**Kick-off: small surveillance aircraft**

A coastguard and two forestry agencies want an unmanned fixed-wing aircraft that watches a stretch of coast or forest for a morning and sends live pictures. Crewed flights cost them too much. We plan 12 aircraft a year.

**Flight**
- Take-off mass at most 125 kg. Dry, with the camera turret, it should weigh 89 kg, which leaves 26 kg for petrol and 10 kg for further payload.
- Four hours at 50 knots.
- It flies from 500 m strips of asphalt or short grass, with no launching gear.
- Limit load 3.8 g; touchdown at 2 m/s of descent.

**Given equipment**
- Camera turret: 168 mm across, 3.4 kg, 28 V, four M5 threads on an 80 mm square. It must see all round and straight down.
- Engine, shared with the customers' other aircraft: 275 cc two-stroke boxer, 9.6 kg, 16 kW at 7,000 rpm, with a 28 V, 600 W generator; four M8 threads on a 64 mm square.

**Safety**
- An outside switch and a radio command must each stop the engine and leave the controls live.
- With the engine stopped, controls and camera run for one hour.

**Transport and weather**
- For the road, the largest piece fits 5.2 x 2.1 x 1.6 m, and every other piece is under 3.3 m long.
- It is parked outdoors in the tropics: rain, salt air, surfaces at 65 °C.

**Money**
- Airframe parts: EUR 30,000 per aircraft, without engine, turret and electronics.
- Tooling: EUR 25,000 in all.

We are a small aircraft builder with our own assembly hall, bonding and paint. Our suppliers cover casting, composites, electronics, machining, plastics, printing, rubber, sheet metal, springs, tube, welding and woodwork.

## Design

## What 125 kg, 3.8 g and 2 m/s ask for

- Lift at the limit: 125 × 9.81 × 3.8 = 4,660 N. Spread evenly over 6.33 m of span, that is 736 N/m.
- Touchdown: 125 × 2² / 2 = 250 J, or 125 J per main wheel.
- Slow flight: 3.7 m² of wing at a lift coefficient of 1.5 stalls at 19 m/s. Cruise is 25.7 m/s.
- Fuel: at a lift-to-drag ratio of 7 and 60 % propeller efficiency, cruise takes 1,226 / 7 × 25.7 / 0.6 = 7.5 kW. At 0.65 kg/kWh that is 4.9 kg/h.

## Keeping the engine out of the picture

| Layout | Result |
|---|---|
| Engine in the nose | Propeller and exhaust oil lie ahead of the camera. Loses. |
| Rear engine between two booms | Each boom must stand outside the 407 mm propeller radius, so the tail hangs on the wing and comes apart with it. Loses. |
| Rear engine above one low boom | Clear nose and belly; the tail stays on the pod. Chosen. |

The propeller is 813 mm across. At 7,000 rpm its tips run at 298 m/s, already close to the speed of sound. With its hub 1,035 mm above the ground, it clears the boom by 74 mm. The tailplane sits on top of the fin.

A rear engine pulls the balance aft, so the two batteries go far forward. Their 6.9 kg, 1.14 m ahead of the centre of mass, moves it forward by about 90 mm. The main axles stand at 1,844.5 mm from the nose datum, about 145 mm behind the estimated dry centre of mass.

## A wing that comes off

The wing divides 260 mm from the centreline. Each panel slides 330 mm onto a common blade and is held by one M8 bolt. Two 12 mm pins take its twist.

- Blade: 3,400 N m at its outer frame bolts, over the 8,250 mm³ that pockets would leave, gives 412 MPa. 7075-T6 yields at about 500. Aircraft practice asks for 1.5 times the limit load unbroken, and 618 MPa is beyond the alloy's 570 or so. Just outside the wing roots it would still be 3,000 N m / 8,250 mm³ × 1.5 = 545 MPa, so the blade is solid out to each panel's M8 bolt: 3,400 N m / 10,300 mm³ × 1.5 = 495 MPa, for about 0.9 kg more. It has pockets only beyond those bolts, where the inner spar shares the bending.
- Inner spar, 26 x 62 x 2.8 mm box: 2,440 N m where the blade ends, over 6,820 mm³, gives 358 MPa.
- Outer spar, 20 x 40 x 2 mm box: alone, it would see 1,096 N m / 2,223 mm³ = 493 MPa where the inner spar ends. That is too close to yield, so the bonded skins must share the bending.

## Skins without moulds

| Skin | For | Against |
|---|---|---|
| Carbon and glass laminate | Lightest | Large moulds for wings, tail and pod; I expect them to use up the tooling budget |
| Formed plastic everywhere | Cheap plugs | Too soft to share the wing's bending |
| Rolled aluminium on wing panels and tail, formed ASA on the pod and the wing's centre section | Flat blanks, a few plugs | Heavier |

The third wins on cost. It also shapes the wing: straight lines run from root to tip, so that flat sheet rolls round it without stretching.

## The boom

A plain 127 x 2 mm tube of full length would weigh 5.7 kg. A 1 mm welded cone, tapering from 130 to 64 mm, weighs 2.1 kg. A short 127 x 2 mm spigot, 0.7 kg more, carries it through two frames.

A tail load taken as 450 N at 2.03 m gives 914 N m. Over 13,100 mm³ that is 70 MPa, against roughly 90 for 5052 beside a weld.

## Landing on one spring

One 16 mm bow of 7075 joins the main wheels. As a tapered beam it gives about 14 N/mm per side, so 125 J needs about 1.9 kN and 135 mm of travel. At the bolt holes, 1.86 kN × 735 mm / 4,480 mm³ = 305 MPa. The nose leg has a coil spring, a damper and 50 mm of stroke.

## Moving the surfaces

Hinge moments assume 50 knots and a coefficient of 0.012 per degree.

| Axis | Needed at full travel | Servo gives, rated / peak |
|---|---|---|
| Aileron, 20° | 1.2 N m | 2.7 / 5 |
| Elevator, 20° | 1.2 N m | 2.7 / 5 |
| Rudder, 25° | 1.3 N m | 2.7 / 5 |
| Flap, 30° | 3.8 N m | 4.2 / 7.8 |
| Nose wheel, standing | 150 N × 0.7 × 42 mm = 4.4 N m | 4.0 / 7.5 |

One bought servo serves all of them. Flaps and steering use a 40 mm arm on a 65 mm lever to gain torque. Steering at a standstill uses peak torque, so it is for short moves only.

The surfaces are ASA on an aluminium wing. Between a flap's middle and inner hinges, 780 mm apart, 45 K of sun makes a difference of 2.4 mm. The inner and outer hinge slots leave 3 mm on each side of a post.

## Petrol, sparks and heat

The tank holds about 36 L inside and sits near the centre of mass, behind a closed bulkhead. Fuel is drawn from its top. Foam lets it swell.

The engine hangs on four pairs of rubber bushes. Washers wider than the holes hold it if the rubber fails. A steel sheet shields the wing's rear edge from the silencers.

Each supply branch has its own fuse. The outside ignition switch and a radio-worked relay cut only the ignition.

## Materials and processes at 12 a year

| Pieces | Material | Process | What it asks of the shape |
|---|---|---|---|
| Pod shells, hatch, nose and rear caps, skins of the wing's centre section | ASA | Vacuum forming | Draft; openings trimmed later |
| Seam straps, longerons | ASA | Laser; straps bent hot | Growth equal to the shells' |
| Skins of wing panels, fin and tailplane | 6061 | Laser, rolling | Flats and single bends |
| Ribs, frames | Plywood | Laser or router | Flat; all edges sealed |
| Box spars, fin post | 7075 | Sawn from stock | Constant section |
| Blade, axle blocks | 7075 | Milling | Access for the cutter |
| Wheel hubs | 6061 | Turning, milling | Round about one axis |
| Flaps, ailerons, elevators, rudder | ASA | Sawn from one of two profiles | Constant chord |
| Tips, fillets, servo covers | PA12 | Powder printing | Split to fit the printer |
| Tank | HDPE | Rotational moulding | Round corners |

Engine, turret, servos, tyres, bearings, callipers, batteries, radios and autopilot are bought.

## Building it and getting back in

1. Frames, gear beams and longerons are bonded into a keel, which takes the avionics and goes into the lower shell. The nose leg and the upper shell follow.
2. The tank goes up through the belly, whose panel has twenty M4 screws. The turret also goes in from below, the batteries through the top hatch.
3. Main gear, tail, centre section, engine and wings follow.

Looms run along the pod walls, through grommets in the tank bulkhead and down the boom. The wing plugs mate as the panels slide home. Each control surface's servo comes out with its own cover.

## Check against the brief

| Target | Verdict |
|---|---|
| 125 kg at take-off | Met by limiting the load: 95.0 + 26 + 4.0 = 125 kg |
| 89 kg dry | Missed: estimated 95.0 kg. A full tank then leaves 4.0 kg for further payload, not 10. Would you fly the 10 kg with 20.0 kg of petrol, or is 89 kg firm? |
| 4 h at 50 knots | To be tested: 26 / 4.9 = 5.3 h; with 10 kg of payload, 20.0 kg of fuel gives 4.1 h, which leaves only minutes for climb and reserve. The generator's load isn't counted yet, and must be before release |
| 500 m strip | To be tested: at 350 N net thrust, the run to 22 m/s is 125 × 22² / (2 × 350) = 86 m; the landing run still needs its own sum |
| 3.8 g | To be tested: blade and inner spar stay below yield. At 1.5 × 3.8 = 5.7 g the outer spar alone would see 740 MPa and break, so the skins' share must be calculated first; skin buckling and glue then need a static test to that load |
| 2 m/s touchdown | To be tested: 305 MPa in the bow, against about 500 at yield, if both wheels share. All 250 J on one wheel would give about 430 MPa; fatigue at the bolt holes is still to be worked out |
| Camera view | Missed in part: the nose leg and main legs cross the picture. Can you work with that? Folding legs would add weight and cost |
| Engine stop, controls live | Met by the separate ignition circuit |
| 1 h without engine | Met: 1,134 Wh against 485 W, with all nine servos at full current, is 2.3 h |
| Road size | Met: 4.63 x 1.90 x 1.44 m with the propeller upright; wing panels 2.93 m |
| Weather | To be tested: wood varnished; hatch, wing roots and engine mount sealed. The bare 7075 parts, from spars to axle blocks and nose fork, still need a finish against salt. Glue needs tests at 65 °C, and the power board, behind open louvres, in rain |
| EUR 30,000 and EUR 25,000 | Not costed, so open until parts and tooling are quoted; formed pod, rolled skins and sawn stock serve them |

These weak spots stay open:
- Taking a wing off parts it from its root seal, a thin bead of sealant that stays on the centre section and must be renewed once torn.
- With hatch, batteries and turret all out, the centre of mass is only about 14 mm ahead of the main axles. The turret is changed with the batteries in. Each aircraft needs a bought trestle, padded and adjustable, which isn't in the model yet. It goes under the boom's end, about 415 mm above the ground, to hold the tail up before any of the three comes out.
- The tail touches the ground at 9° nose-up, and sooner as the bow springs. The pitch at take-off and landing must be checked against this; if it comes too close, the main legs must grow.

design.py (build123d, millimetres) builds the pieces and their assembly, and ends with product, the parts list, where each made piece names the folder of its shop programs. Its other words: bodies: what moves as one, the first standing still; joins: how the copies of a body hold; joints: a tree, each at 0 in the pose drawn; stops: copies that meet at the end of a range; loops: pins that close a linkage; rolls: how it runs on the floor; springs: their two ends; cables: drawn only; order: each copy with the way it comes from, and how far; show: about six seconds of the product at work; along: threaded on before the wire is fixed; bends: pressed aside as the other moves; carries: the load of its use; yearly: how many are made in a year; spec: the ratings, loads, sizes and flows of such a product; drives: what moves each axis; tools: tool points with their payload; balances: it walks, flies, swims or balances. Part 1 of 7:

FILE: design.py
"""Aircraft datum: y runs aft from the nose, x along the left wing, z up from the runway."""

import math
from collections import namedtuple
from functools import cache

from build123d import *


# The airframe is bonded in jigs that hold the ribs at their stations: metal and wood with epoxy, plastics with a toughened acrylic adhesive
# All wood is sealed with epoxy varnish, edges and holes too

BOND, FORMED_BOND = 0.1, 0.17  # glue line, and one on a formed skin, whose wall scatters
PLAY = 0.2  # of a tenon in its slot
INJECTED = 0.7  # room round the boom's spigot, which a jig centres dry; filled epoxy is then injected
SEAM, BUTT = 0.2, 0.18  # between two trimmed edges, dry and glued

# ---- Pod: station, half width, belly, crown, fullness above and below the widest line
POD_ROWS = [
    (6, 16, 579, 611, 2, 2),
    (20, 26, 566, 625, 2, 2),
    (60, 44, 541, 654, 2, 2),
    (140, 70, 503, 702, 2, 2.1),
    (250, 97, 468, 756, 2, 2.3),
    (400, 127, 444, 817, 2.1, 2.7),
    (600, 159, 433, 880, 2.2, 3.2),
    (900, 188, 428, 940, 2.4, 3.6),
    (1200, 200, 422, 977, 3, 3.8),
    (1450, 202, 414, 995, 4.4, 4),
    (1620, 199, 405, 993, 5, 4),
    (1740, 185, 403, 987, 5, 4),
    (1825, 155, 408, 980, 5, 3.6),
    (1860, 129, 413, 972, 4.6, 3.4),
    (1885, 98, 420, 962, 4.2, 3.2),
    (1900, 66, 427, 950, 4, 3),
]
WAIST = 595  # the widest line, where the two shells meet
POD_WALL, POD_DRAFT = 2.5, 1.5
NOSE_TIP, CAP_SEAM, REAR_SEAM, POD_END = POD_ROWS[0][0], 250, 1825, POD_ROWS[-1][0]
WELL_Y, WELL_Z = 1655, 919.5  # behind and above these the pod is open under the wing
RING_HALF, RING_WALL, CAP_SCREW_Y = 22, 8, 239  # nose ring
HATCH_Y, HATCH_Z, HATCH_LENGTH, HATCH_RISE = 620, 847, 640, 6.5  # its rim lies in a plane that rises aft
HATCH_GAP, SILL_LAP, SILL_WALL, HATCH_SCREW_EDGE = 1.2, 24, 3, 14
SILL_INSET = POD_WALL + FORMED_BOND
HATCH_WALL, HATCH_GASKET = 1.6, 1.5  # the hatch lies flush when its gasket is squeezed by 29 %
SEAM_STRAP, SEAM_STRAP_Y, STRAP_BOND = (26, 2), (276, 1850), 0.25  # inside the waist; it laps each shell by half its width
BELLY_Y, BELLY_Z, BELLY_GAP = (1307, 1666), 486, 0.6  # the panel under the tank: its ends and its upper edges
BELLY_WAY, BELLY_SILL_Z, BELLY_SCREW_EDGE, BELLY_SCREW_X = (340, 325), 503, (9, 12), (-115, -40, 40, 115)
BELLY_PROUD = 0.3  # the most by which the panel's wall comes out thicker under its washers
BLISTER_Y, BLISTER = 400, (38, 62, 36)  # half width, half length, height
SIDE_BOX = (440, 770, 480, 578)  # on the right side: from, to, bottom, top
SIDE_BOX_OUT = (158, 212)  # its face at the front and at the rear
BOX_WALL, LOUVRE, LOUVRE_PITCH = 2.5, (200, 9), 24
VENT_Y, VENT_Z, VENT, VENT_LOUVRE = 1498, 712, (56, 104, 6), (40, 7)  # of the tank's bay, on the right side
CAMERA_Y, CAMERA_D, CAMERA_WAY = 185, 30, (-0.75, 0, -1)
WHIP_Y, GPS_Y, STUB_Y, PLINTH_D, PLINTH_SPIGOT = 700, (930, 1318), 590, 44, 26
PITOT_LENGTH = 240

# ---- Keel: the rear face and thickness of each frame
FRAMES = {"front": (776, 6), "middle": (1030, 6), "tank": (1292, 6), "main": (1690, 9), "rear": (1816, 9)}
FRAME_DEPTH, LAP, LONGERON_T = 45, 22, 6
LOOM_HOLES, LOOM_HOLE_D = ((150, 650), (150, 695)), 14  # in the front frame; they keep the leads out of the batteries' way
LONGERON_EDGE = [(SEAM_STRAP_Y[0] + 1, 80), (440, 80), (470, 100), (1270, 100), (1282, 169), (1694, 169), (1730, 104), (SEAM_STRAP_Y[1] - 2, 104)]
LONGERON_TOP, LONGERON_UNDER = WAIST + LONGERON_T / 2, WAIST - LONGERON_T / 2
RAIL_X, LOOM_SLOT_X = 115, 152
KEEL_T, KEEL_TOP, KEEL_TENONS = 6.5, 915, ((530, 560), (690, 730), (888, 908))  # webs between the two rear frames
TANK_BAY = (FRAMES["tank"][0], FRAMES["main"][0] - FRAMES["main"][1])
# Foam beside the tank, and at its ends and top; it is squeezed by 30 %, and gives way as the tank swells by 3 % in petrol
TANK_PAD, TANK_CUSHION, FOAM_FITTED = (150, 20, 20), (80, 40, 55), 0.7
SIDE_ROOM, END_ROOM = TANK_PAD[2] * FOAM_FITTED, TANK_CUSHION[2] * FOAM_FITTED
TANK, TANK_Y = (322, TANK_BAY[1] - TANK_BAY[0] - 2 * END_ROOM, 390), sum(TANK_BAY) / 2  # 35 L and room to expand
TANK_Z, TANK_WALL, TANK_CORNER, CUSHION_X, CUSHION_Z = 440, 3, 40, 70, ((540, 720), (660,))
SUMP, SUMP_Y, DRAIN_D, DRAIN_WAY = (60, 14), 1565, 12, 22  # the pick-up ends in it, over the drain valve
NECK_Y, NECK_D, NECK_BORE, NECK_TOP, OUTLET_AT, OUTLET_D = 1400, 60, 48, 1002, (62, 1385), 14
HAND_HOLE, TANK_COVER, TANK_COVER_Z, TANK_COVER_SCREWS, BULKHEAD_LOOM = (120, 130), (164, 156, 1.5), 855, (142, 90), (112, 850)
FLOOR, FLOOR_TOP, FLOOR_RIB, FLOOR_FLANGE = (310, 310), 455, 3, (12, 2)  # ribs under the tank
FLOOR_RIB_X, FLOOR_RIB_Y = (-115, -45, 45, 115), (1375, 1450, 1520, 1608)
STRAP_T, STRAP_W, STRAP_BEND = 0.8, 20, 1.5
TANK_STRAP_Y, TANK_STRAP_X, STRAP_EAR = (1462, 1580), 184, 8
BATTERY, BATTERY_Y, BATTERY_TRAY = (90, 172, 130), 556, (256, 22, 2)
BATTERY_SCREW_Y, BATTERY_STRAP_Y, WEBBING = (BATTERY_Y - 60, BATTERY_Y + 60), (BATTERY_Y - 35, BATTERY_Y + 45), (25, 1.2)
BATTERY_PAD, PAD_ROOM = (140, STRAP_W, 3), 2  # foam between the packs, and what it is squeezed to
DAMPER_D, DAMPER_H, TRAY_DAMPER_Y, TURRET_DAMPER_Y = 20, 15, (865, 1240), (815, 985)
TRAY, TRAY_Y, TRAY_WINDOW = (256, 480, 2), 1030, (96, 100)  # the window lies over the turret's screws and plug
AUTOPILOT, AUTOPILOT_AT = (120, 70, 45), (0, -40)
RADIO, RADIO_AT = (60, 100, 26), (79, -130)
BOARD, BOARD_AT, BOARD_HOLES, STANDOFF = (170, 124, 2), (0, 95), (160, 114), 8
FUSE_COVER, FUSE_COVER_WALL, FUSE_COVER_FOOT = (169, 73.6, 30), 1.2, (9, 2)
REGULATOR, REGULATOR_AT = (90, 60, 32), (0, 200)
GROUND_SOCKET_AT, GROUND_SOCKET_D = (-168, 620), 12  # under the side box
PUMP, PUMP_Z = (90, 44, 42), 1012  # on the front of the engine's mount
PLUG_PITCH, PLUG_ROW, PLUG_H = 16, 45, 10
FRONT_PLUGS = ("right battery", "switch", "video", "turret", "autopilot", "radio", "steering", "left battery")
REAR_PLUGS = ("right wing", "throttle", "pump", "generator", "right elevator", "tail", "brakes", "ignition", "left wing")
UNIT_EDGE = 8  # of the tapped holes under each bought box

# ---- Turret
TURRET_Y, TURRET_Z, TURRET_D, TURRET_BASE_D, TURRET_PAN_Z, BALL_HALF = 900, 355, 168, 150, 444, 50
TURRET_PLATE, TURRET_HOLES = (256, 200, 3), 80

# ---- Wing: x along the span from the root, y aft of the hinge line, z up from the flat underside
HINGE_Y, WING_Z, ROOT_X, INCIDENCE, DIHEDRAL = 1985, 897, 260, 3.5, 2
PANEL, CENTRE_HALF = 2690, 255.5
NOSE_ROOT, NOSE_OUTER, THICK_ROOT, THICK_OUTER = 565, 385, 85, 68  # leading edge ahead of the hinge line, and depth
NOSE_Z, COVE_Z, HINGE_Z, CHIN, LIP, WING_WALL = 26, 31, 15.5, 0.22, 10, 1.4
# Upswept tip: out from the panel, leading edge, trailing edge, underside, top
TIP_ROWS = [(0, 385, 120, 0, 68), (70, 379, 116, 3, 67), (130, 368, 103, 13, 67), (175, 350, 78, 29, 70), (205, 324, 42, 47, 75), (220, 290, 5, 62, 78)]
TIP_WALL = 1.8
# A rolled skin: the angle at which each flat faces, from straight down toward the front, and the radius of the bend that follows it
SKIN_T, UPPER_SKIN_T, NOSE_SKIN_T, TAIL_SKIN_T, SKIN_LAP = 0.5, 0.6, 0.4, 0.4, 14
WING_BENDS = [(0, 180), (6, 55), (18, 22), (45, 14), (130, 30), (153, 80), (167, 200), (175.5, 400), (181, 600), (186, 750), (188.5, 900), (190.5, 1000), (192, 1100), (193.5, None)]
WING_LAPS, TAIL_LAPS = (0, 6), (1, 6)  # the flats on which a nose skin laps the lower and the upper panel
STRINGER, STRINGER_FLATS, STRINGER_Y = (PANEL - 1, 5, 10), range(6, 13), -318  # under each flat of the upper side, and ahead of the spar below
SHORT_STRINGER_BENDS = ((7, 0.5), (8, 0.12), (9, 0.5))  # between them, out to the third rib: a bend of the skin, and how far round it
STRINGER_LEAD, PACKER_T = 3, 4  # ahead of the line where a flat touches the aerofoil, to pass the inner spar
ROOT_FILLET, ROOT_FILLET_Y, FILLET_EDGE = 30, (1475, 1800), 1.4  # between the pod and the wing
NOSE_BLOCK, NOSE_BLOCK_X = (70, 30), 179.4
BAY_COVER, BAY_OPENING, BAY_COVER_Y, BAY_SCREWS = (300, 78, 2), (276, 54), -261, (90, 66)  # over the joiner's bolts
SPAR_Y, SPAR_Z = 1700, 56
INNER_SPAR, INNER_SPAR_END = (26, 62, 2.8), 1180
OUTER_SPAR, OUTER_SPAR_START, OUTER_RIBS, SPLICE_X = (20, 40, 2), 980, 8, (1010, 1150)  # it ends at that rib, and the skin carries the rest
JOINER, JOINER_REACH, JOINER_BOLT_X, LOCK_X = (20, 56), 330, (-125, -45, 45, 125), 150
JOINER_CHAMFER, JOINER_WEB, JOINER_POCKET, JOINER_CORNER, JOINER_LAND = 1.5, 5, 36, 11, 14  # the blade is solid out to the wing bolts; a land is left at each end of the pockets beyond them
WING_BOLT_WAY, ROOT_SEAL, MOUNT_SEAL = 16, (1.6, 7.5), (8, 4)  # a seal: from and to what depth under the skin; how wide and high
NUT_PLATE = (284, 36, 10)
CARRIER_T, CARRIER_Z, CARRIER_TENON = 8, (922, 962), 24
RIB_X, RIB_T, ROOT_RIB_T = (0, 300, 600, 900, 1200, 1500, 1800, 2040, 2360, 2686), 4, 6
DRAG_PINS, DRAG_PIN, PIN_BLOCK = [(-490, 36), (-70, 21)], (12, 40), (32, 12)
WING_LOOM, WING_LOOM_D = (-228, 48), 18
CHANNEL, CHANNEL_BACK = (28, 12, 1.2), 18  # rear spars, and their web ahead of the hinge line

# ---- Control surfaces: one section for all, about its hinge line, with the underside level
SURFACE_R, SURFACE_CHORD, SURFACE_EDGE, SURFACE_WALL, SURFACE_WEB, END_CAP = 15, 120, 1.6, 1, 66, 2
FLAP_WEB, FLAP_BRACES = 12, (45, -51)  # a web just behind the slots for the hinge posts, and the slant of two that run to its ends
DROOP = math.degrees(math.atan((SURFACE_R - SURFACE_EDGE / 2) / SURFACE_CHORD))
WIRE_D, WIRE_COLLAR, SET_SCREW, POST_D, POST_FLANGE = 3, (7, 5), (2, 3), 8, (12, 1.5)
POST_SLOT, POST_SLOT_END = 14, 11  # wide enough for a surface to grow in the sun
HORN_SCREW_Y, HARD_POINT_W, HARD_POINT_Y = (20, 54), 20, (13, 62)
Surface = namedtuple("Surface", "start end hinges horn balance")
FLAP = Surface(8, 1796, (150, 930, 1650), 58, None)
AILERON = Surface(1804, 2685, (1900, 2250, 2590), 2108, 1824)
ELEVATOR = Surface(54, 921, (150, 490, 830), 305, None)
RUDDER = Surface(-8, 750, (80, 400, 660), 190, None)
HORN, HORN_T, HORN_FOOT, HORN_SCREW_X, HORN_ROOT = 65, 3, 23, 14, (12, 62)
BALANCE_AT, BALANCE_DIP, BALANCE_T, BALANCE_FOOT = (31, -50), 28, 12, 4
BALANCE_ROD, BALANCE_WEIGHT = (10, 110), (18, 100)

# ---- Servos: z along the output from the face of the lugs, x along the lugs
SERVO, SERVO_LUGS, SERVO_BOSS, SERVO_SQUARE, ARM_SQUARE = (54, 26, 102), 64, 16, 7, 6.96  # an arm is pressed onto its square, and has no play
ARM_Z, ARM_T, ARM_HUB, ARM_END, SHORT_ARM, PIN_HOLE = 10, 3, 9, 6, 40, 4.05
ARM_PLANE = ARM_Z + ARM_T / 2
SERVO_HEIGHT, SERVO_WALL = 18, 4  # its axis from the outside of the skin; the wall that carries it
COVER, COVER_Z, COVER_SCREWS, COVER_SLOT = (96, 176, 2), -38, (78, 152), (52, 10)
ACCESS, FRAME_RIM = (156, 84), (2.5, 11)  # the opening under a cover; the rim of the frame behind it
WING_ROD, FLAP_ROD, SHORT_ROD, STEERING_ROD, THROTTLE_ROD, CLEVIS = 185, 170, 85, 95, 120, 24  # between pins; a clevis from its pin to its end
ROD_SHORT = 35  # a threaded rod is so much shorter than that
BRACKET_T, BRACKET_REACH, BRACKET_W, BRACKET_LEG, BRACKET_HOLES = 3, 45, 84, 34, (42, 20)

# ---- Boom and tail
BOOM_Y, BOOM_Z, BOOM_DIP, BOOM_LENGTH, BOOM_START, BOOM_SOCKET = 1675, 504, 1.2, 2695, 147, 310
BOOM_END_D, BOOM_WALL, TAIL_CAP, BOOM_COLLAR, SKID = 64, 1, 30, (10, 60), (6, 4)
SPIGOT, BOOM_KEY, RIVET, RIVET_ALONG = (127, 2), 8, (4, 3.7), 293  # a seamless tube carries the boom through the frames
SPIGOT_HOLE = SPIGOT[0] + 2 * INJECTED  # in the boom, the frames and the doublers
BOOM_D = SPIGOT_HOLE + 2 * BOOM_WALL
DOUBLER_T, DOUBLER, DOUBLER_BOLTS = 3, [(60, 414), (97, 423), (110, 434), (110, 588)], [(x, z) for x in (-62, 62) for z in (432, 575)]
TAIL_COVE, TAIL_SLOPE = CHANNEL[0] / 2 + BOND + TAIL_SKIN_T, 0.045  # half depth at the rear spar, and its rise toward the front
FLANK_LEAN = math.degrees(math.atan(TAIL_SLOPE))
FIN_BENDS, TAIL_NOSE_R = [(-FLANK_LEAN, 350), (0, 270), (3, 180), (7, 110), (12, 55), (18, None)], 10.8  # one side
TAIL_BENDS, TAIL_SET_BACK = [(-FLANK_LEAN, 200), (4, 35), *FIN_BENDS[4:]], 3  # the panels end so far behind the second bend
TAIL_HINGE_Y, TAIL_Z, TAIL_HALF, TAIL_NOSE, TAIL_FACET, TAIL_TIP = 4165, 1290, 925, 230, 130, 25
SERVO_BAY = ELEVATOR.horn + ARM_PLANE - COVER_Z  # a rib stands at each end of the servo's frame
TAIL_RIB_X = (40, SERVO_BAY - COVER[1] / 2 - BOND - RIB_T, SERVO_BAY + COVER[1] / 2 + BOND, 680, TAIL_HALF - RIB_T)
TAIL_SPAR, TAIL_SPAR_HALF, TAIL_LOOM_D = (15, 30, 1), TAIL_RIB_X[-2] + RIB_T, 14
RUDDER_Y, RUDDER_Z, RUDDER_LEAN = 4226, 500, 4
FIN_ROWS = [(455, 667, 350), (1295, 238, 134)]  # height, leading edge and end of the flat flank ahead of the hinge line
POST_Y, FIN_POST, FIN_RIB_Z, FIN_LOOM_Y = 4020, (35, 1.5), (637, 825, 1195), 4080
POST_Z, HEAD, HEAD_SPIGOT, HEAD_BORE, HEAD_PIN_Z = (416, 1256), (32, 64, 12), 40, 22, 1234
SOCKET, SOCKET_BORE, SOCKET_TOP, SOCKET_PIN_Z = (40, 3), 35.3, 530, 510  # of the fin post, welded through the boom and bored afterwards
FIN_FILLET, FIN_FILLET_RUN, FIN_FILLET_SEAM = (25, 16), 180, 3900  # up the fin from the top of the boom, and down round the boom
HEAD_PIN_D, HEAD_PIN_L, DOWEL_GRIP = 6, 40, 0.02  # ISO 2338 dowels are pressed into holes reamed this much under size
SADDLE, SADDLE_CAP, SADDLE_BOLTS, FAIRING_SCREWS = (32, 84, 37), (32, 52, 5), (20, 40), 68
# Fairing on the tailplane: aft of the hinge line, half width, height
FAIRING_ROWS = [(-228, 8, 8), (-215, 22, 27), (-185, 38, 48), (-140, 47, 60), (-70, 50, 56), (0, 50, 42), (60, 48, 26), (120, 42, 8)]

# ---- Main gear
GEAR_Y, TRACK_HALF = 1752, 825  # the middle of the bow's root
BOW_TOP, BOW_T, BOW_FLAT, BOW_R, BOW_ANGLE, BOW_END, BOW_W = 399, 16, 110, 850, 40, 60, (125, 50)
BOW_SET = 4
BOW_SWEEP = 55  # of its rear edge; the wheels stay behind the centre of mass with no fuel, no batteries and no hatch
AXLE_Y = GEAR_Y + (BOW_W[0] - BOW_W[1]) / 2 + BOW_SWEEP
ROCKER, BOW_HOLE = (4, 5, 0.5), 10  # height, land and bevel of the strips on which the bow bends; its holes leave the bolts free
BEAM_X, BEAM_T, BOW_BOLT_Y, BEAM_TENON = 90, 15, 25, (445, 475)
BEAM_SLOT = BEAM_T + 0.8  # plate scatters in thickness; the epoxy fills what is left beside a tenon
BLOCK_FACE, BLOCK_DEPTH, BLOCK_PAD, BLOCK_BOLTS, BLOCK_BOLT_Y = 755, 40, 14, (14, 44), 14
Wheel = namedtuple("Wheel", "d width bead bead_width flange boss inboard bolts")
MAIN_WHEEL = Wheel(230, 70, 100, 50, 116, 54, 49, 74)
NOSE_WHEEL = Wheel(190, 50, 90, 36, 104, 40, 22, 62)
FLANGE_T, HUB_WEB, HUB_RIM, HUB_WINDOW, HUB_BORE = 4, 12, 4, 14, 25
VALVE_D, VALVE_Z, VALVE_STEM, AXLE_SHANK = 8.5, 2, 24, 17
HUB_BOSS, CHUCK_D = 40, 21  # the outboard boss, and the room beside it for an air chuck
BEAD_STRETCH, SEAT_GRIP = 0.025, 0.02  # of a tyre on its hub; of a seat on its bearing
WHEEL_BEARING, AXLE_COLLAR = (15, 32, 9, 20.4), 20  # 6002-2RS: bore, outside, width, over the inner ring
DISC_D, DISC_T, DISC_SEAT, DISC_BOLTS, DISC_WINDOWS, PAD_GAP, CALLIPER_SCREWS = 140, 3, 2, 44, (76, 22), 0.6, (12, -88)

# ---- Nose gear: z up along the leg from the belly, y aft
LEG_Y, LEG_Z, RAKE, NOSE_AXLE_Y = 318, 440, 8, 298  # the tyre trails the steering axis by 42
LEG_D, LEG_BOTTOM, LEG_NECK, PISTON_D, PISTON_TOP, BUSH = 35, -140, 14, 24.9, -62, (28, 30)
STEERING_BEARING, HOUSING, HOUSING_Z = (30, 42, 7, 33.8), (56, 50, 130), 25  # 6806
HOUSING_BOLT_Z, NOSE_FRAME_T, STEERING_Z, HOUSING_BACKING = (38, 142), 15, 162, (76, 32, 3)
STROKE, STOP_PIN_Z, SPRING = (-5, 45), -84, (4.2, 24.4, 164, 172, 23)  # spring: wire, outside, fitted, free, coils
STRUT_DAMPER, SPRING_SEAT, BUMP_RING = (15, 105, 5), (24.4, 8), (36, 32)  # damper: across, long, rod
CROWN, CROWN_Z, SPIGOT_D, FORK_T, FORK_SCREWS = (62, 40, 20), -215, 20, 6, 22
COLLAR_Z, COLLAR_T, COLLAR_D, LUG_Y, LUG_W, SCISSOR = -119, 12, 50, -34, 8, (17, 58, 10)

# ---- Engine
THRUST_Z, PROP_Y, PROP_D, PROP_PITCH, PROP_HUB, PROP_ANGLE, PROP_BOLTS = 1035, 2215, 813, 457, (90, 44), 36, 56
MOUNT_T, MOUNT_FOOT, MOUNT_BOLTS, MOUNT_BACKING = 8, 735, [(x, z) for x in (-45, 45) for z in (760, 935)], (116, 22, 12)
FRAME_SLEEVE, KEY_WAY = (8.5, 14, FRAMES["rear"][1]), 20  # round each of these bolts; a plugged hole in the rear cap behind the lower ones
# Each isolator is two rubber bushes on a through bolt, with the engine plate between them: across, free, fitted, pilot
ISOLATOR, ISOLATORS, ISOLATOR_EDGE = (30, 17, 15, 20), [(x, z) for x in (-62, 62) for z in (-30, 100)], 20
SLEEVE_D, SNUBBER = 13, (8.4, 28, 3)
ENGINE_PLATE_T, SPACER, ENGINE_BOLTS, CRUSH_T = 6, (16, 60), 64, 8
CYLINDER_Y, CYLINDER_STAGGER, CRANKCASE_D, CYLINDER_END = 2048, 14, 100, 165
THROTTLE_X, THROTTLE_Z, CARB_Z = 40, THRUST_Z + 88, 1108
SHIELD, SHIELD_SCREW_X, SHIELD_SPACER = (260, 56, 0.8), (-85, 85), (4.3, 10, 20)  # between the silencers and the wing

# ---- Standard parts
PITCH = {2: 0.4, 3: 0.5, 4: 0.7, 5: 0.8, 6: 1, 8: 1.25, 12: 1.75}
CLEAR = {3: 3.4, 4: 4.5, 5: 5.5, 6: 6.6, 8: 9, 12: 13}
CAP_HEAD = {3: 5.5, 4: 7, 5: 8.5, 6: 10, 8: 13}
BUTTON_HEAD = {3: 5.7, 4: 7.6, 5: 9.5, 6: 10.5, 8: 14}
NUT_FLATS = {4: 7, 5: 8, 6: 10, 8: 13, 12: 18}
LOCK_NUT = {4: (3.2, 5), 5: (4.7, 6.2), 6: (5.2, 7), 8: (6.8, 9.2), 12: (10.8, 14.4)}
THIN_NUT = {4: 2, 6: 3, 8: 4, 12: 6}
WASHER = {4: (4.3, 9, 0.8), 8: (8.4, 16, 1.6)}
LARGE_WASHER, WIDE_WASHER, BALL_WASHER = (8.4, 24, 2), (6.4, 18, 1.6), (8.4, 17, 5.6)
TAPPING_PILOT, TAPPING_CLEAR = 2.3, 3.2
CLINCH_HOLE, ANCHOR_D = 5.4, 14  # of the M4 clinch nut and anchor nut
Grommet = namedtuple("Grommet", "bore hole flange wall")
ENGINE_GROMMET, HOSE_GROMMET, BRAKE_GROMMET = Grommet(28, 32, 38, WING_WALL), Grommet(7.5, 11, 15, WING_WALL), Grommet(4, 8, 12, POD_WALL)
BOOM_GROMMET, SPIGOT_GROMMET = [Grommet(10, TAIL_LOOM_D, 19, wall) for wall in (BOOM_WALL, SPIGOT[1])]
NECK_GROMMET, BULKHEAD_GROMMET = Grommet(NECK_D - 1, 72, 82, POD_WALL), ENGINE_GROMMET._replace(wall=FRAMES["tank"][1])
WING_BLANK, CAP_BLANK = Grommet(0, WING_BOLT_WAY, 22, UPPER_SKIN_T), Grommet(0, KEY_WAY, 26, POD_WALL)

X, Y, Z = Vector(1, 0, 0), Vector(0, 1, 0), Vector(0, 0, 1)
ON = (Align.CENTER, Align.CENTER, Align.MIN)
UNDER = (Align.CENTER, Align.CENTER, Align.MAX)


# ======== Places and features


def sin(degrees):
    return math.sin(math.radians(degrees))


def cos(degrees):
    return math.cos(math.radians(degrees))


def tan(degrees):
    return math.tan(math.radians(degrees))


def steps(first, last, count):
    return [first + (last - first) * k / count for k in range(count + 1)]


def aim(at, way, across=None):
    """A place whose z points along way."""
    return Plane(Vector(at), x_dir=across, z_dir=way).location


def spot(place, x=0, y=0, z=0):
    """A point of a place, in the frame that holds the place."""
    return (place * Pos(x, y, z)).position


def heading(place, way=Z):
    return spot(place, *way) - place.position


def opposite(place):
    """The place on the other side of the aircraft, for a piece that is symmetric or mirrored in its own x."""
    plane = Plane(place)
    flip = lambda v: Vector(-v.X, v.Y, v.Z)
    return aim(flip(plane.origin), flip(plane.z_dir), -flip(plane.x_dir))


def both(*places):
    """The left ones, then the right ones."""
    return [*places, *map(opposite, places)]


def grid(wide, long):
    return [(x * wide / 2, y * long / 2) for x in (-1, 1) for y in (-1, 1)]


def circle_of(d, count, start=0):
    return [(d / 2 * cos(start + 360 * k / count), d / 2 * sin(start + 360 * k / count)) for k in range(count)]


def curve(points):
    return Edge.make_spline([Vector(p) for p in points], parameters=list(range(len(points))))


def closed(*runs):
    """A wire through runs of points: a run of three or more is a curve, and straight lines join the rest."""
    runs = [[Vector(p) for p in run] for run in runs]
    edges = []
    for run, after in zip(runs, runs[1:] + runs[:1]):
        if len(run) > 1:
            edges.append(curve(run) if len(run) > 2 else Edge.make_line(*run))
        if (run[-1] - after[0]).length > 1e-6:
            edges.append(Edge.make_line(run[-1], after[0]))
    return Wire(edges)


def flat(*runs):
    """The face inside closed(), looking up."""
    face = Face(closed(*runs))
    return face if face.normal_at().Z > 0 else -face


def corners(*points):
    return flat(*[[p] for p in points])


def turned(profile):
    """Revolves a list of (radius, z) about z, in the part that is being built."""
    revolve(Plane.XZ * corners(*profile), Axis.Z)


# A hole that is drilled, reamed or tapped from a point along a way; a blind one ends in the drill's point
Bore = namedtuple("Bore", "at way d depth kind blind", defaults=("drill", False))


def drill(bores):
    for at, way, d, depth, kind, blind in bores:
        core, beyond = (d - PITCH[d], 3 * PITCH[d]) if kind == "tap" else (d, 0)
        with Locations(aim(at, way)):
            Cylinder(d / 2, depth, align=ON, mode=Mode.SUBTRACT)
            if blind:
                Cylinder(core / 2, depth + beyond, align=ON, mode=Mode.SUBTRACT)
        if blind:
            with Locations(aim(at, way) * Pos(0, 0, depth + beyond)):
                Cone(core / 2, 0, 0.3 * core, align=ON, mode=Mode.SUBTRACT)


def holes(points, d):
    """Round holes in the sketch that is being built."""
    with Locations(*points):
        Circle(d / 2, mode=Mode.SUBTRACT)


def plate(sketch, thickness, bores=()):
    with BuildPart() as part:
        extrude(sketch, thickness, dir=Z)
        drill(bores)
    return part.part


def ring(bore, outside, width):
    with BuildPart() as part:
        Cylinder(outside / 2, width, align=ON)
        Cylinder(bore / 2, width, align=ON, mode=Mode.SUBTRACT)
    return part.part


def mirrored(piece):
    with BuildPart() as part:
        add(mirror(piece, Plane.YZ, mode=Mode.PRIVATE))
    return part.part


# ======== The frames in which the groups are drawn

CENTRE = Pos(0, HINGE_Y, WING_Z) * Rot(X=-INCIDENCE)
SPAR = Pos(ROOT_X, SPAR_Y, WING_Z) * Rot(Y=-DIHEDRAL) * Pos(0, 0, SPAR_Z)
WING = Pos(ROOT_X, HINGE_Y, WING_Z) * Rot(Y=-DIHEDRAL) * Rot(X=-INCIDENCE)
TAIL = Pos(0, TAIL_HINGE_Y, TAIL_Z)
FIN = aim((0, RUDDER_Y, RUDDER_Z), -X, (0, -sin(RUDDER_LEAN), cos(RUDDER_LEAN)))
BOOM = Pos(0, BOOM_Y, BOOM_Z) * Rot(X=-BOOM_DIP)
LEG = Pos(0, LEG_Y, LEG_Z) * Rot(X=-RAKE)
RIB = Plane.YZ.location  # a plate whose x runs aft and whose y points up, with its thickness along the span
ACROSS = Plane.XZ.location  # a plate that stands across the aircraft, with its thickness forward


# ======== Lines of the pod


@cache
def pod_row(y):
    """The row at any station, on curves through the given rows that never overshoot them."""
    k = max(0, min(sum(row[0] <= y for row in POD_ROWS) - 1, len(POD_ROWS) - 2))
    span = POD_ROWS[k + 1][0] - POD_ROWS[k][0]
    t = (y - POD_ROWS[k][0]) / span

    def slope(i, column):
        pairs = [(a, b) for a, b in zip(POD_ROWS, POD_ROWS[1:])][max(i - 1, 0) : i + 1]
        rates = [(b[column] - a[column]) / (b[0] - a[0]) for a, b in pairs]
        runs = [b[0] - a[0] for a, b in pairs]
        first, second = 2 * runs[-1] + runs[0], runs[-1] + 2 * runs[0]
        return (first + second) / (first / rates[0] + second / rates[-1]) if rates[0] * rates[-1] > 0 else 0

    weights = (1 + 2 * t) * (1 - t) ** 2, t * (1 - t) ** 2 * span, t * t * (3 - 2 * t), t * t * (t - 1) * span
    return [sum(w * v for w, v in zip(weights, (POD_ROWS[k][c], slope(k, c), POD_ROWS[k + 1][c], slope(k + 1, c)))) for c in range(1, 6)]


def pod_level(x, y, z):
    """1 on the skin, less inside it."""
    half, belly, crown, above, below = pod_row(y)
    high, power = (crown - WAIST, above) if z >= WAIST else (WAIST - belly, below)
    rise = abs(z - WAIST)
    return (abs(x / (half - rise * tan(POD_DRAFT))) ** power + (rise / high) ** power) ** (1 / power)


def pod_slope(x, y, z, step=0.05):
    return [(pod_level(x + a, y + b, z + c) - pod_level(x - a, y - b, z - c)) / (2 * step) for a, b, c in ((step, 0, 0), (0, step, 0), (0, 0, step))]


def pod_depth(x, y, z):
    """How far a point near the skin lies inside it."""
    return (1 - pod_level(x, y, z)) / (math.hypot(*pod_slope(x, y, z)) or 1e-9)


def crossing(test, inside, outside):
    """Where test() stops being true, between two values."""
    for _ in range(24):
        middle = (inside + outside) / 2
        inside, outside = (middle, outside) if test(middle) else (inside, middle)
    return inside


def pod_point(start, way, inset=0, reach=480):
    """Where a ray from inside the pod meets the skin, or a surface so far inside it."""
    (x, y, z), (a, b, c) = Vector(start), Vector(way).normalized()
    far = crossing(lambda s: y + b * s <= POD_END + 1 - inset and pod_depth(x + a * s, y + b * s, z + c * s) > inset, 0, reach)
    return Vector(x + a * far, y + b * far, z + c * far)


def on_pod(start, way, inset=0):
    """A place on the skin whose z points straight out."""
    at = pod_point(start, way, inset)
    return aim(at, Vector(*pod_slope(*at)).normalized())


def pod_arch(y, up, inset=0, lean=0, lift=0):
    """Half a section, from the left widest line over the crown (up = 1) or the belly (up = -1) to the right one."""
    half, belly, crown = pod_row(y)[:3]
    high = crown - WAIST if up > 0 else belly - WAIST
    left = [pod_point((0, y, WAIST + lift), (half * cos(a), high * sin(a) * tan(lean), high * sin(a)), inset) for a in steps(0, 90, 14)]
    return left + [Vector(-p.X, p.Y, p.Z) for p in left[-2::-1]]


def stations(first, last):
    """Stations for a loft; on a long one they close up toward the ends, where the lines turn most."""
    if last - first < 500:
        return steps(first, last, max(14, round((last - first) / 14)))
    return sorted([first + 2, first + 6, *[first + (last - first) * (t - 0.11 * sin(360 * t)) for t in steps(0, 1, 42)]])


def pod_ring(y, inset):
    return closed(pod_arch(y, 1, inset), pod_arch(y, -1, inset)[::-1])


@cache
def pod_body(first, last, inset=0):
    return Solid.make_loft([pod_ring(y, inset) for y in stations(first, last)])


@cache
def pod_skin(first, last, up, inset=0, wall=POD_WALL):
    arch = lambda y, depth: pod_arch(y, up, depth, lift=up * SEAM / 2)
    return Solid.make_loft([closed(arch(y, inset), arch(y, inset + wall)[::-1]) for y in stations(first, last)])


# ======== Lines of the wing and the tail: lists of (y, z) from the leading edge aft


def inside(points, inset, side):
    """A section's line moved inward; side is 1 for an upper line and -1 for a lower one."""
    moved = [(points[0][0] + inset, points[0][1])]
    for before, (y, z), after in zip(points, points[1:], points[2:] + points[-1:]):
        way = Vector(after[0] - before[0], after[1] - before[1]).normalized()
        moved.append((y + side * inset * way.Y, z - side * inset * way.X))
    return moved[:-1] + [(points[-1][0], moved[-1][1])]


def wing_size(x):
    """Leading edge ahead of the hinge line, and depth."""
    return NOSE_ROOT + (NOSE_OUTER - NOSE_ROOT) * x / PANEL, THICK_ROOT + (THICK_OUTER - THICK_ROOT) * x / PANEL


def wing_height(x, y):
    nose, thick = wing_size(x)
    s = max(1 + y / nose, 0)
    return NOSE_Z + (COVE_Z - NOSE_Z) * s + (thick - (2 * NOSE_Z + COVE_Z) / 3) * 1.5 * math.sqrt(3 * s) * (1 - s)


def wing_top(x, inset=0, end=-LIP, count=24):
    nose = wing_size(x)[0]
    return inside([(y, wing_height(x, y)) for y in (-nose + (nose + end) * t * t for t in steps(0, 1, count))], inset, 1)


def wing_chin(x, inset=0, count=14):
    """The underside from the leading edge to where it is flat."""
    nose = wing_size(x)[0]
    points = [(-nose + CHIN * nose * t * t, NOSE_Z * (1 - math.sqrt(1 - (1 - t * t) ** 4))) for t in steps(0, 1, count)]
    return inside(points, inset, -1)


def flank(ahead):
    """Half depth of the fin and the tailplane on their flat flanks, so far ahead of the hinge line."""
    return TAIL_COVE + TAIL_SLOPE * (ahead - CHANNEL_BACK)


def tail_nose(nose, facet):
    """Both sides, from the leading edge to the flat flanks."""
    return [(-(ahead := facet + (nose - facet) * cos(a)), flank(ahead) * sin(a)) for a in steps(-90, 90, 720)]


def fin_size(z):
    """Station of the hinge line, and the leading edge and the end of the flat flank ahead of it."""
    (z0, *root), (z1, *top) = FIN_ROWS
    return RUDDER_Y - (z - RUDDER_Z) * tan(RUDDER_LEAN), *(a + (b - a) * (z - z0) / (z1 - z0) for a, b in zip(root, top))


def back(runs):
    return [run[::-1] for run in runs[::-1]]


def section(x, *runs):
    return closed(*[[(x, y, z) for y, z in run] for run in runs])


Wrap = namedtuple("Wrap", "flats radii")  # planes that face outward, with x along the span; the outside radii between them


def wrap(root, tip, down, bends, inset=0):
    """One sheet rolled round two sections, so that each of its flats touches both."""
    span, flats = down.cross(Y), []
    for angle, _ in bends:
        out = down * cos(angle) - Y * sin(angle)
        start, end = [max(map(Vector, points), key=out.dot) - out * inset for points in (root, tip)]
        flats.append(Plane(start, x_dir=end - start, z_dir=out - span * (out.dot(end - start) / span.dot(end - start))))
    return Wrap(flats, [radius for _, radius in bends[:-1]])


def rolls(skin):
    """Each bend: a plane on its axis, with x toward the flat before it; its angle, and its outside radius."""
    found = []
    for before, after, radius in zip(skin.flats, skin.flats[1:], skin.radii):
        centre = before.offset(-radius).intersect(after.offset(-radius)).position
        found.append((Plane(centre, x_dir=before.z_dir, z_dir=before.z_dir.cross(after.z_dir)), before.z_dir.get_angle(after.z_dir), radius))
    return found


def wrap_body(skin, block, inset):
    """What lies so far inside a rolled skin, within a block."""
    with BuildPart() as body:
        add(block)
        for plane in skin.flats:
            split(bisect_by=plane.offset(-inset), keep=Keep.BOTTOM)
        for plane, angle, radius in rolls(skin):
            with BuildSketch(plane):
                far = radius + 1
                add(corners((0, 0), (far, 0), (far, far * tan(angle / 2)), (far * cos(angle), far * sin(angle))))
                Circle(radius - inset, mode=Mode.SUBTRACT)
            extrude(amount=2 * PANEL, both=True, mode=Mode.SUBTRACT)
    return body.part


def slab(x, y, z):
    """A block between two values on each axis."""
    return Solid.make_box(*[high - low for low, high in (x, y, z)], Plane((x[0], y[0], z[0])))


def behind_lap(skin, number, along, block):
    """The part of a block that lies behind a line on one flat of a skin, so far from where that flat leaves the nose."""
    plane = skin.flats[number]
    bend = min((roll[0] for roll in rolls(skin)[max(number - 1, 0) : number + 1]), key=lambda axis: axis.origin.Y - axis.origin.X * axis.z_dir.Y / axis.z_dir.X)
    aft = bend.z_dir.cross(plane.z_dir)
    aft *= math.copysign(1, aft.Y)
    return block.split(Plane(bend.origin + aft * along, z_dir=aft))


def cut(body, plane):
    """Its section, in the plane's own coordinates."""
    face = plane.to_local_coords((body & Face.make_rect(9000, 9000, plane)).faces()[0])
    return face if face.normal_at().Z > 0 else -face


def both_flanks(bends):
    """One side, round the nose, and back along the other."""
    angles, radii = [angle for angle, _ in bends], [radius for _, radius in bends[:-1]]
    return list(zip(angles + [180 - angle for angle in angles[::-1]], [*radii, TAIL_NOSE_R, *radii[::-1], None]))


WING_WRAP = wrap(*[[(x, y, z) for y, z in wing_chin(x, count=400) + wing_top(x, count=400)] for x in (0, PANEL)], -Z, WING_BENDS, WING_WALL - SKIN_T)
TAIL_WRAP = wrap(*[[(x, y, z) for y, z in tail_nose(TAIL_NOSE, TAIL_FACET)] for x in (-TAIL_HALF, TAIL_HALF)], -Z, both_flanks(TAIL_BENDS))
FIN_WRAP = wrap(*[[(half, fin_size(z)[0] + y, z) for y, half in tail_nose(*size)] for z, *size in FIN_ROWS], X, both_flanks(FIN_BENDS))
UNDER_SKIN, UNDER_TAIL_SKIN = SKIN_T + BOND, TAIL_SKIN_T + BOND
OVER_WING = SKIN_T - UPPER_SKIN_T  # depths under the rolled line: the outside of the upper panel, and both faces of the nose skins
WING_NOSE, TAIL_NOSE_SKIN = (-FORMED_BOND - NOSE_SKIN_T, -FORMED_BOND), (-BOND - TAIL_SKIN_T, -BOND)


@cache
def wing_body(inset=0):
    return wrap_body(WING_WRAP, slab((-2, PANEL + 2), (-700, 0), (-20, 120)), inset)


@cache
def tail_body(inset=0):
    return wrap_body(TAIL_WRAP, slab((-TAIL_HALF - 2, TAIL_HALF + 2), (-300, 1 - LIP), (-40, 40)), inset)


def wing_zones(along=0):
    """Where the lower and the upper panel lie."""
    return [behind_lap(WING_WRAP, number, along, slab((-3, PANEL + 3), (-700, 1), z)) for number, z in zip(WING_LAPS, ((-21, NOSE_Z), (NOSE_Z, 121)))]


def tail_zones(along=0):
    return [behind_lap(TAIL_WRAP, number, TAIL_SET_BACK + along, slab((-TAIL_HALF - 3, TAIL_HALF + 3), (-300, 1), z)) for number, z in zip(TAIL_LAPS, ((-41, 0), (0, 41)))]


def rib_room(body, plane, inset, nose_inset, zones):
    """A rib's section: it lies under the panels, and steps out ahead of them to the nose skin."""
    with BuildSketch() as room:
        add(cut(body(nose_inset), plane))
        add([cut(zone, plane) for zone in zones(-1)], mode=Mode.SUBTRACT)
        add(cut(body(inset), plane))
    return room.sketch


@cache
def fin_body(inset=0):
    return wrap_body(FIN_WRAP, slab((-60, 60), (3400, RUDDER_Y + 20), (FIN_ROWS[0][0], FIN_ROWS[1][0])), inset)


def boom_radius(along):
    return (BOOM_D + (BOOM_END_D - BOOM_D) * max(along - BOOM_SOCKET, 0) / (BOOM_LENGTH - BOOM_SOCKET)) / 2


def boom_axis(y):
    return BOOM_Z - (y - BOOM_Y) * tan(BOOM_DIP)


# ======== Pod shells


HATCH = Pos(0, HATCH_Y, HATCH_Z) * Rot(X=HATCH_RISE)


def hatch_half(along):
    return pod_point(spot(HATCH, y=along), X).X


def over_hatch(x, along):
    return pod_point(spot(HATCH, x, along), heading(HATCH))


def hatch_block(grow=0):
    return HATCH * Pos(0, -grow, -grow) * Solid.make_box(500, HATCH_LENGTH + 2 * grow, 200, Plane((-250, 0, 0)))


def hatch_opening():
    """The hatch's outline seen from above, with its gap."""
    side = [(hatch_half(s) + HATCH_GAP, spot(HATCH, y=s).Y + HATCH_GAP * (2 * s / HATCH_LENGTH - 1)) for s in steps(0, HATCH_LENGTH, 8)]
    end = lambda s, k: [(side[k][0] * t, over_hatch(hatch_half(s) * t, s).Y + HATCH_GAP * (1 if s else -1)) for t in steps(1, -1, 8)[1:-1]]
    other = [(-x, y) for x, y in side]
    outline = flat(side, [side[-1], *end(HATCH_LENGTH, -1), other[-1]], other[::-1], [other[0], *end(0, 0)[::-1], side[0]])
    return outline.fillet_2d(3.2, outline.vertices())


def sill_opening():
    """In the plane of the hatch's rim."""
    side = [(hatch_half(s) - SILL_LAP, s) for s in steps(SILL_LAP, HATCH_LENGTH - SILL_LAP, 8)]
    outline = flat(side, [(-x, y) for x, y in side[::-1]])
    return outline.fillet_2d(20, outline.vertices())


def hatch_screws():
    edge = HATCH_SCREW_EDGE
    left = [(hatch_half(s) - edge, s) for s in steps(50, HATCH_LENGTH - 50, 6)] + [(hatch_half(s) / 3, s) for s in (edge, HATCH_LENGTH - edge)]
    return [on_pod(spot(HATCH, side * x, s), heading(HATCH)) for side in (1, -1) for x, s in left]


def through(place, d, depth, lead=1):
    """A hole into a curved skin, against the z of a place on it."""
    return Bore(spot(place, z=lead), -heading(place), d, depth + lead)


HATCH_SCREWS = hatch_screws()
CAP_SCREWS = [on_pod((0, CAP_SCREW_Y, WAIST), (x, 0, 1.4 * z)) for x, z in circle_of(2, 8, 22.5)]
CAMERA = on_pod((0, CAMERA_Y, WAIST), CAMERA_WAY)
# Each antenna stands upright on a plinth, 6 clear of the skin
PLINTHS = [aim(pod_point((0, y, WAIST), way) + way * 6, way, X) for y, way in ((WHIP_Y, Z), (GPS_Y[0], Z), (GPS_Y[1], Z), (STUB_Y, -Z))]
PLINTH_BORES = [through(place, PLINTH_SPIGOT + 0.5, 16) for place in PLINTHS]
SWITCH_Y, SWITCH_Z = SIDE_BOX[1] - 40, (SIDE_BOX[2] + SIDE_BOX[3]) / 2
VENT_BORES = [Bore(pod_point((0, y, SWITCH_Z), -X) - X * 12, X, 36, 28) for y in (SIDE_BOX[0] + 90, SIDE_BOX[0] + 180, SWITCH_Y)]
BRAKE_LEAD_Y = GEAR_Y + 33
BRAKE_LEADS = [on_pod((side * 100, BRAKE_LEAD_Y, 490), (side * 0.75, 0, -1)) for side in (1, -1)]


def belly_screws():
    (front, rear), (end, side) = BELLY_Y, BELLY_SCREW_EDGE
    sides = [on_pod((0, y, BELLY_Z - side), X * way) for way in (1, -1) for y in steps(front + 2 * end, rear - 2 * end, 5)]
    return sides + [on_pod((x, y, WAIST), -Z) for y in (front + end, rear - end) for x in BELLY_SCREW_X]


BELLY_SCREWS = belly_screws()
BELLY_PANEL_BORES = [*[through(place, CLEAR[4], 4) for place in BELLY_SCREWS], through(on_pod((0, SUMP_Y, WAIST), -Z), DRAIN_WAY, 4)]
BELLY_SILL_BORES = [through(place, CLEAR[4], 10) for place in BELLY_SCREWS]
KEY_WAYS = [aim((x, POD_END, z), Y) for x, z in MOUNT_BOLTS[::2]]
REAR_CAP_BORES = [through(place, KEY_WAY, 6, 3) for place in KEY_WAYS]
LOWER_SHELL_BORES = [
    through(aim(LEG.position, -heading(LEG)), LEG_D + 8, 30, 0),
    PLINTH_BORES[3],
    *VENT_BORES,
    *[through(place, BRAKE_GROMMET.hole, 5) for place in BRAKE_LEADS],
    through(on_pod((0, FRAMES["tank"][0] - 22, WAIST), -Z), 6, 4),  # drain
]
NECK_SEAT = on_pod((0, NECK_Y, WAIST), Z).position
UPPER_SHELL_BORES = [Bore(NECK_SEAT + Z * 4, -Z, NECK_GROMMET.hole, 16), PLINTH_BORES[2], *[Bore(pod_point((0, VENT_Y, VENT_Z + up * 22), -X) - X * 4, X, 36, 12) for up in (1, -1)]]
HATCH_BORES = [*[through(place, CLEAR[4], 4) for place in HATCH_SCREWS], *PLINTH_BORES[:2]]
SILL_BORES = [through(place, CLEAR[4], 10) for place in HATCH_SCREWS]
NOSE_CAP_BORES = [*[through(place, TAPPING_CLEAR, 4) for place in CAP_SCREWS], through(CAMERA, CAMERA_D + 0.2, 10), Bore(Vector(0, NOSE_TIP - 1, WAIST), Y, 8.5, 6)]
BOOM_WAY = Plane((0, POD_END, boom_axis(POD_END)), z_dir=-Y) * Circle(BOOM_D / 2 + 0.6)
BEAM_FOOT = 2 * BOW_BOLT_Y + 30


def belly_openings():
    """For the gear beams and the turret."""
    with BuildSketch() as slots:
        with Locations((0, TURRET_Y)):
            Circle(TURRET_D / 2 + 4)
        with Locations((BEAM_X, GEAR_Y), (-BEAM_X, GEAR_Y)):
            RectangleRounded(BEAM_T + 3, BEAM_FOOT + 6, 4.5)
    return slots.sketch


def belly_block(grow=0):
    return slab((-250, 250), (BELLY_Y[0] - grow, BELLY_Y[1] + grow), (380, BELLY_Z + grow))


def make_lower_shell():
    with BuildPart() as shell:
        add(pod_skin(CAP_SEAM, REAR_SEAM, -1))
        extrude(Pos(0, 0, 380) * belly_openings(), 60, dir=Z, mode=Mode.SUBTRACT)
        add(belly_block(BELLY_GAP), mode=Mode.SUBTRACT)
        drill(LOWER_SHELL_BORES)
    return shell.part


def make_belly_panel():
    """A stressed panel that carries the tank; off, it lets the tank down. Its hole lies under the drain valve"""
    with BuildPart() as panel:
        add(pod_skin(CAP_SEAM, REAR_SEAM, -1))
        add(belly_block(), mode=Mode.INTERSECT)
        drill(BELLY_PANEL_BORES)
    return panel.part


def belly_way():
    with BuildSketch() as way, Locations((0, TANK_Y)):
        RectangleRounded(*BELLY_WAY, 30)
    return way.sketch


def make_belly_sill():
    """The land that the belly panel is screwed to, bonded in the shell between two frames"""
    with BuildPart() as sill:
        add(pod_skin(CAP_SEAM, REAR_SEAM, -1, SILL_INSET, SILL_WALL))
        add(slab((-250, 250), (TANK_BAY[0] + BUTT, TANK_BAY[1] - BUTT), (380, BELLY_SILL_Z)), mode=Mode.INTERSECT)
        extrude(belly_way(), WAIST, dir=Z, mode=Mode.SUBTRACT)
        drill(BELLY_SILL_BORES)
    return sill.part


def waist(y):
    """Half the width inside the shells, at the edges of the seam's strap."""
    return min(pod_point((0, y, WAIST + up * SEAM_STRAP[0] / 2), X, POD_WALL + STRAP_BOND).X for up in (1, -1))


@cache
def seam_bends():
    """Corners of a line of tangents to the waist, from end to end, and the radius with which each is rounded."""
    (front, rear), touch = SEAM_STRAP_Y, (330, 400, 500, 600, 750, 900, 1050, 1200, 1450, 1540, 1620, 1680, 1710, 1740, 1760, 1780, 1805, 1825, 1838)
    lines = [(Vector(waist(y), y), Vector(waist(y + 1) - waist(y - 1), 2).normalized()) for y in (front, *touch, rear)]
    meets = [a + u * ((b - a).cross(v).Z / u.cross(v).Z) for (a, u), (b, v) in zip(lines, lines[1:])]
    reach = [min((meet - a).length, (meet - b).length) - SEAM_STRAP[1] for meet, (a, _), (b, _) in zip(meets, lines, lines[1:])]
    return [lines[0][0], *meets, lines[-1][0]], [math.floor(far / tan(u.get_angle(v) / 2)) for far, (_, u), (_, v) in zip(reach, lines, lines[1:])]


def seam_line(inset=0):
    """The outside of the strap seen from above, or a line so far inside it, as runs of two points and arcs of three."""
    points, radii = seam_bends()
    ways = [(b - a).normalized() for a, b in zip(points, points[1:])]
    inward, runs = [Z.cross(way) for way in ways], []
    start = points[0] + inward[0] * inset
    for k, (corner, radius) in enumerate(zip(points[1:], radii)):
        centre = corner - ways[k] * radius * tan(ways[k].get_angle(ways[k + 1]) / 2) + inward[k] * radius
        arc = [centre - way.normalized() * (radius - inset) for way in (inward[k], inward[k] + inward[k + 1], inward[k + 1])]
        runs, start = [*runs, [start, arc[0]], arc], arc[-1]
    return [*runs, [start, points[-1] + inward[-1] * inset]]


def seam_edges(inset=0):
    return [Edge.make_line(*run) if len(run) == 2 else Edge.make_three_point_arc(*run) for run in seam_line(inset)]


def make_seam_strap():
    """Of the shells' own plastic, as the longerons are, so that all grow alike in the sun; it is bent hot over a form"""
    outer, inner = seam_line(), seam_line(SEAM_STRAP[1])
    ends = [Edge.make_line(outer[k][k], inner[k][k]) for k in (0, -1)]
    with BuildPart() as strap:
        extrude(Face(Wire([*seam_edges(), *seam_edges(SEAM_STRAP[1]), *ends])), SEAM_STRAP[0] / 2, dir=Z, both=True)
    return strap.part

def make_upper_shell():
    with BuildPart() as shell:
        add(pod_skin(CAP_SEAM, REAR_SEAM, 1))
        extrude(Pos(0, 0, WAIST + 100) * hatch_opening(), 400, dir=Z, mode=Mode.SUBTRACT)
        with Locations((0, WELL_Y, WELL_Z)):
            Box(500, 300, 150, align=(Align.CENTER, Align.MIN, Align.MIN), mode=Mode.SUBTRACT)
        drill(UPPER_SHELL_BORES)
    return shell.part


def make_hatch():
    with BuildPart() as hatch:
        add(pod_skin(CAP_SEAM, REAR_SEAM, 1, 0, HATCH_WALL))
        add(hatch_block(), mode=Mode.INTERSECT)
        drill(HATCH_BORES)
    return hatch.part


def make_hatch_sill():
    """The land that the hatch is screwed to, bonded under the rim of its opening"""
    with BuildPart() as sill:
        add(pod_skin(CAP_SEAM, REAR_SEAM, 1, SILL_INSET, SILL_WALL))
        add(hatch_block(SILL_LAP - 4), mode=Mode.INTERSECT)
        extrude(HATCH * Pos(0, 0, -SILL_LAP) * sill_opening(), 150, dir=heading(HATCH), mode=Mode.SUBTRACT)
        drill(SILL_BORES)
    return sill.part


def make_hatch_gasket():
    """Stuck on the sill, at its free thickness"""
    with BuildPart() as gasket:
        add(pod_skin(CAP_SEAM, REAR_SEAM, 1, SILL_INSET - HATCH_GASKET, HATCH_GASKET))
        add(hatch_block(-1), mode=Mode.INTERSECT)
        extrude(HATCH * Pos(0, 0, -SILL_LAP) * sill_opening(), 150, dir=heading(HATCH), mode=Mode.SUBTRACT)
        drill(SILL_BORES)
    return gasket.part


def make_nose_cap():
    with BuildPart() as cap:
        add(pod_body(NOSE_TIP, CAP_SEAM - SEAM))
        add(pod_body(NOSE_TIP + POD_WALL, CAP_SEAM + 4, POD_WALL), mode=Mode.SUBTRACT)
        drill(NOSE_CAP_BORES)
    return cap.part


def make_rear_cap():
    """The edge of its flat end is eased."""
    rows = [*[(y, 0) for y in stations(REAR_SEAM + SEAM, POD_END - 2)], (POD_END, 0.9)]
    with BuildPart() as cap:
        add(Solid.make_loft([pod_ring(*row) for row in rows]))
        add(pod_body(REAR_SEAM - 4, POD_END - POD_WALL, POD_WALL), mode=Mode.SUBTRACT)
        split(bisect_by=Plane.XY.offset(WELL_Z), keep=Keep.BOTTOM)
        extrude(BOOM_WAY, 40, mode=Mode.SUBTRACT)
        drill(REAR_CAP_BORES)
    return cap.part


def make_nose_ring():
    """Bonded into the shells; the nose cap is screwed to it"""
    with BuildPart() as ring:
        add(pod_body(CAP_SEAM - RING_HALF, CAP_SEAM + RING_HALF, POD_WALL + BOND))
        add(pod_body(CAP_SEAM - RING_HALF - 2, CAP_SEAM + RING_HALF + 2, POD_WALL + RING_WALL), mode=Mode.SUBTRACT)
        drill([through(place, TAPPING_PILOT, 14) for place in CAP_SCREWS])
    return ring.part


def make_nose_blister():
    half, long, high = BLISTER
    top = on_pod((0, BLISTER_Y, WAIST), Z).position
    place = aim(top, on_pod((0, BLISTER_Y, WAIST), Z).z_axis.direction, X) * Pos(0, 0, -12)
    with BuildPart() as blister:
        for inset, mode in ((0, Mode.ADD), (BOX_WALL, Mode.SUBTRACT)):
            ball = scale(Solid.make_sphere(1), (half - inset, long - inset, high + 12 - inset), mode=Mode.PRIVATE)
            add(place * ball, mode=mode)
        add(pod_body(BLISTER_Y - 100, BLISTER_Y + 100, -BOND), mode=Mode.SUBTRACT)
    return blister.part


def side_box_face():
    """The middle of the box's outer face: x aft, z out."""
    front, rear, bottom, top = SIDE_BOX
    along = Vector(SIDE_BOX_OUT[0] - SIDE_BOX_OUT[1], rear - front, 0).normalized()
    return aim((-sum(SIDE_BOX_OUT) / 2, (front + rear) / 2, (bottom + top) / 2), Z.cross(along), along)


SWITCH_HOLES = [(SWITCH_Y - (SIDE_BOX[0] + SIDE_BOX[1]) / 2, side * 12) for side in (1, -1)]
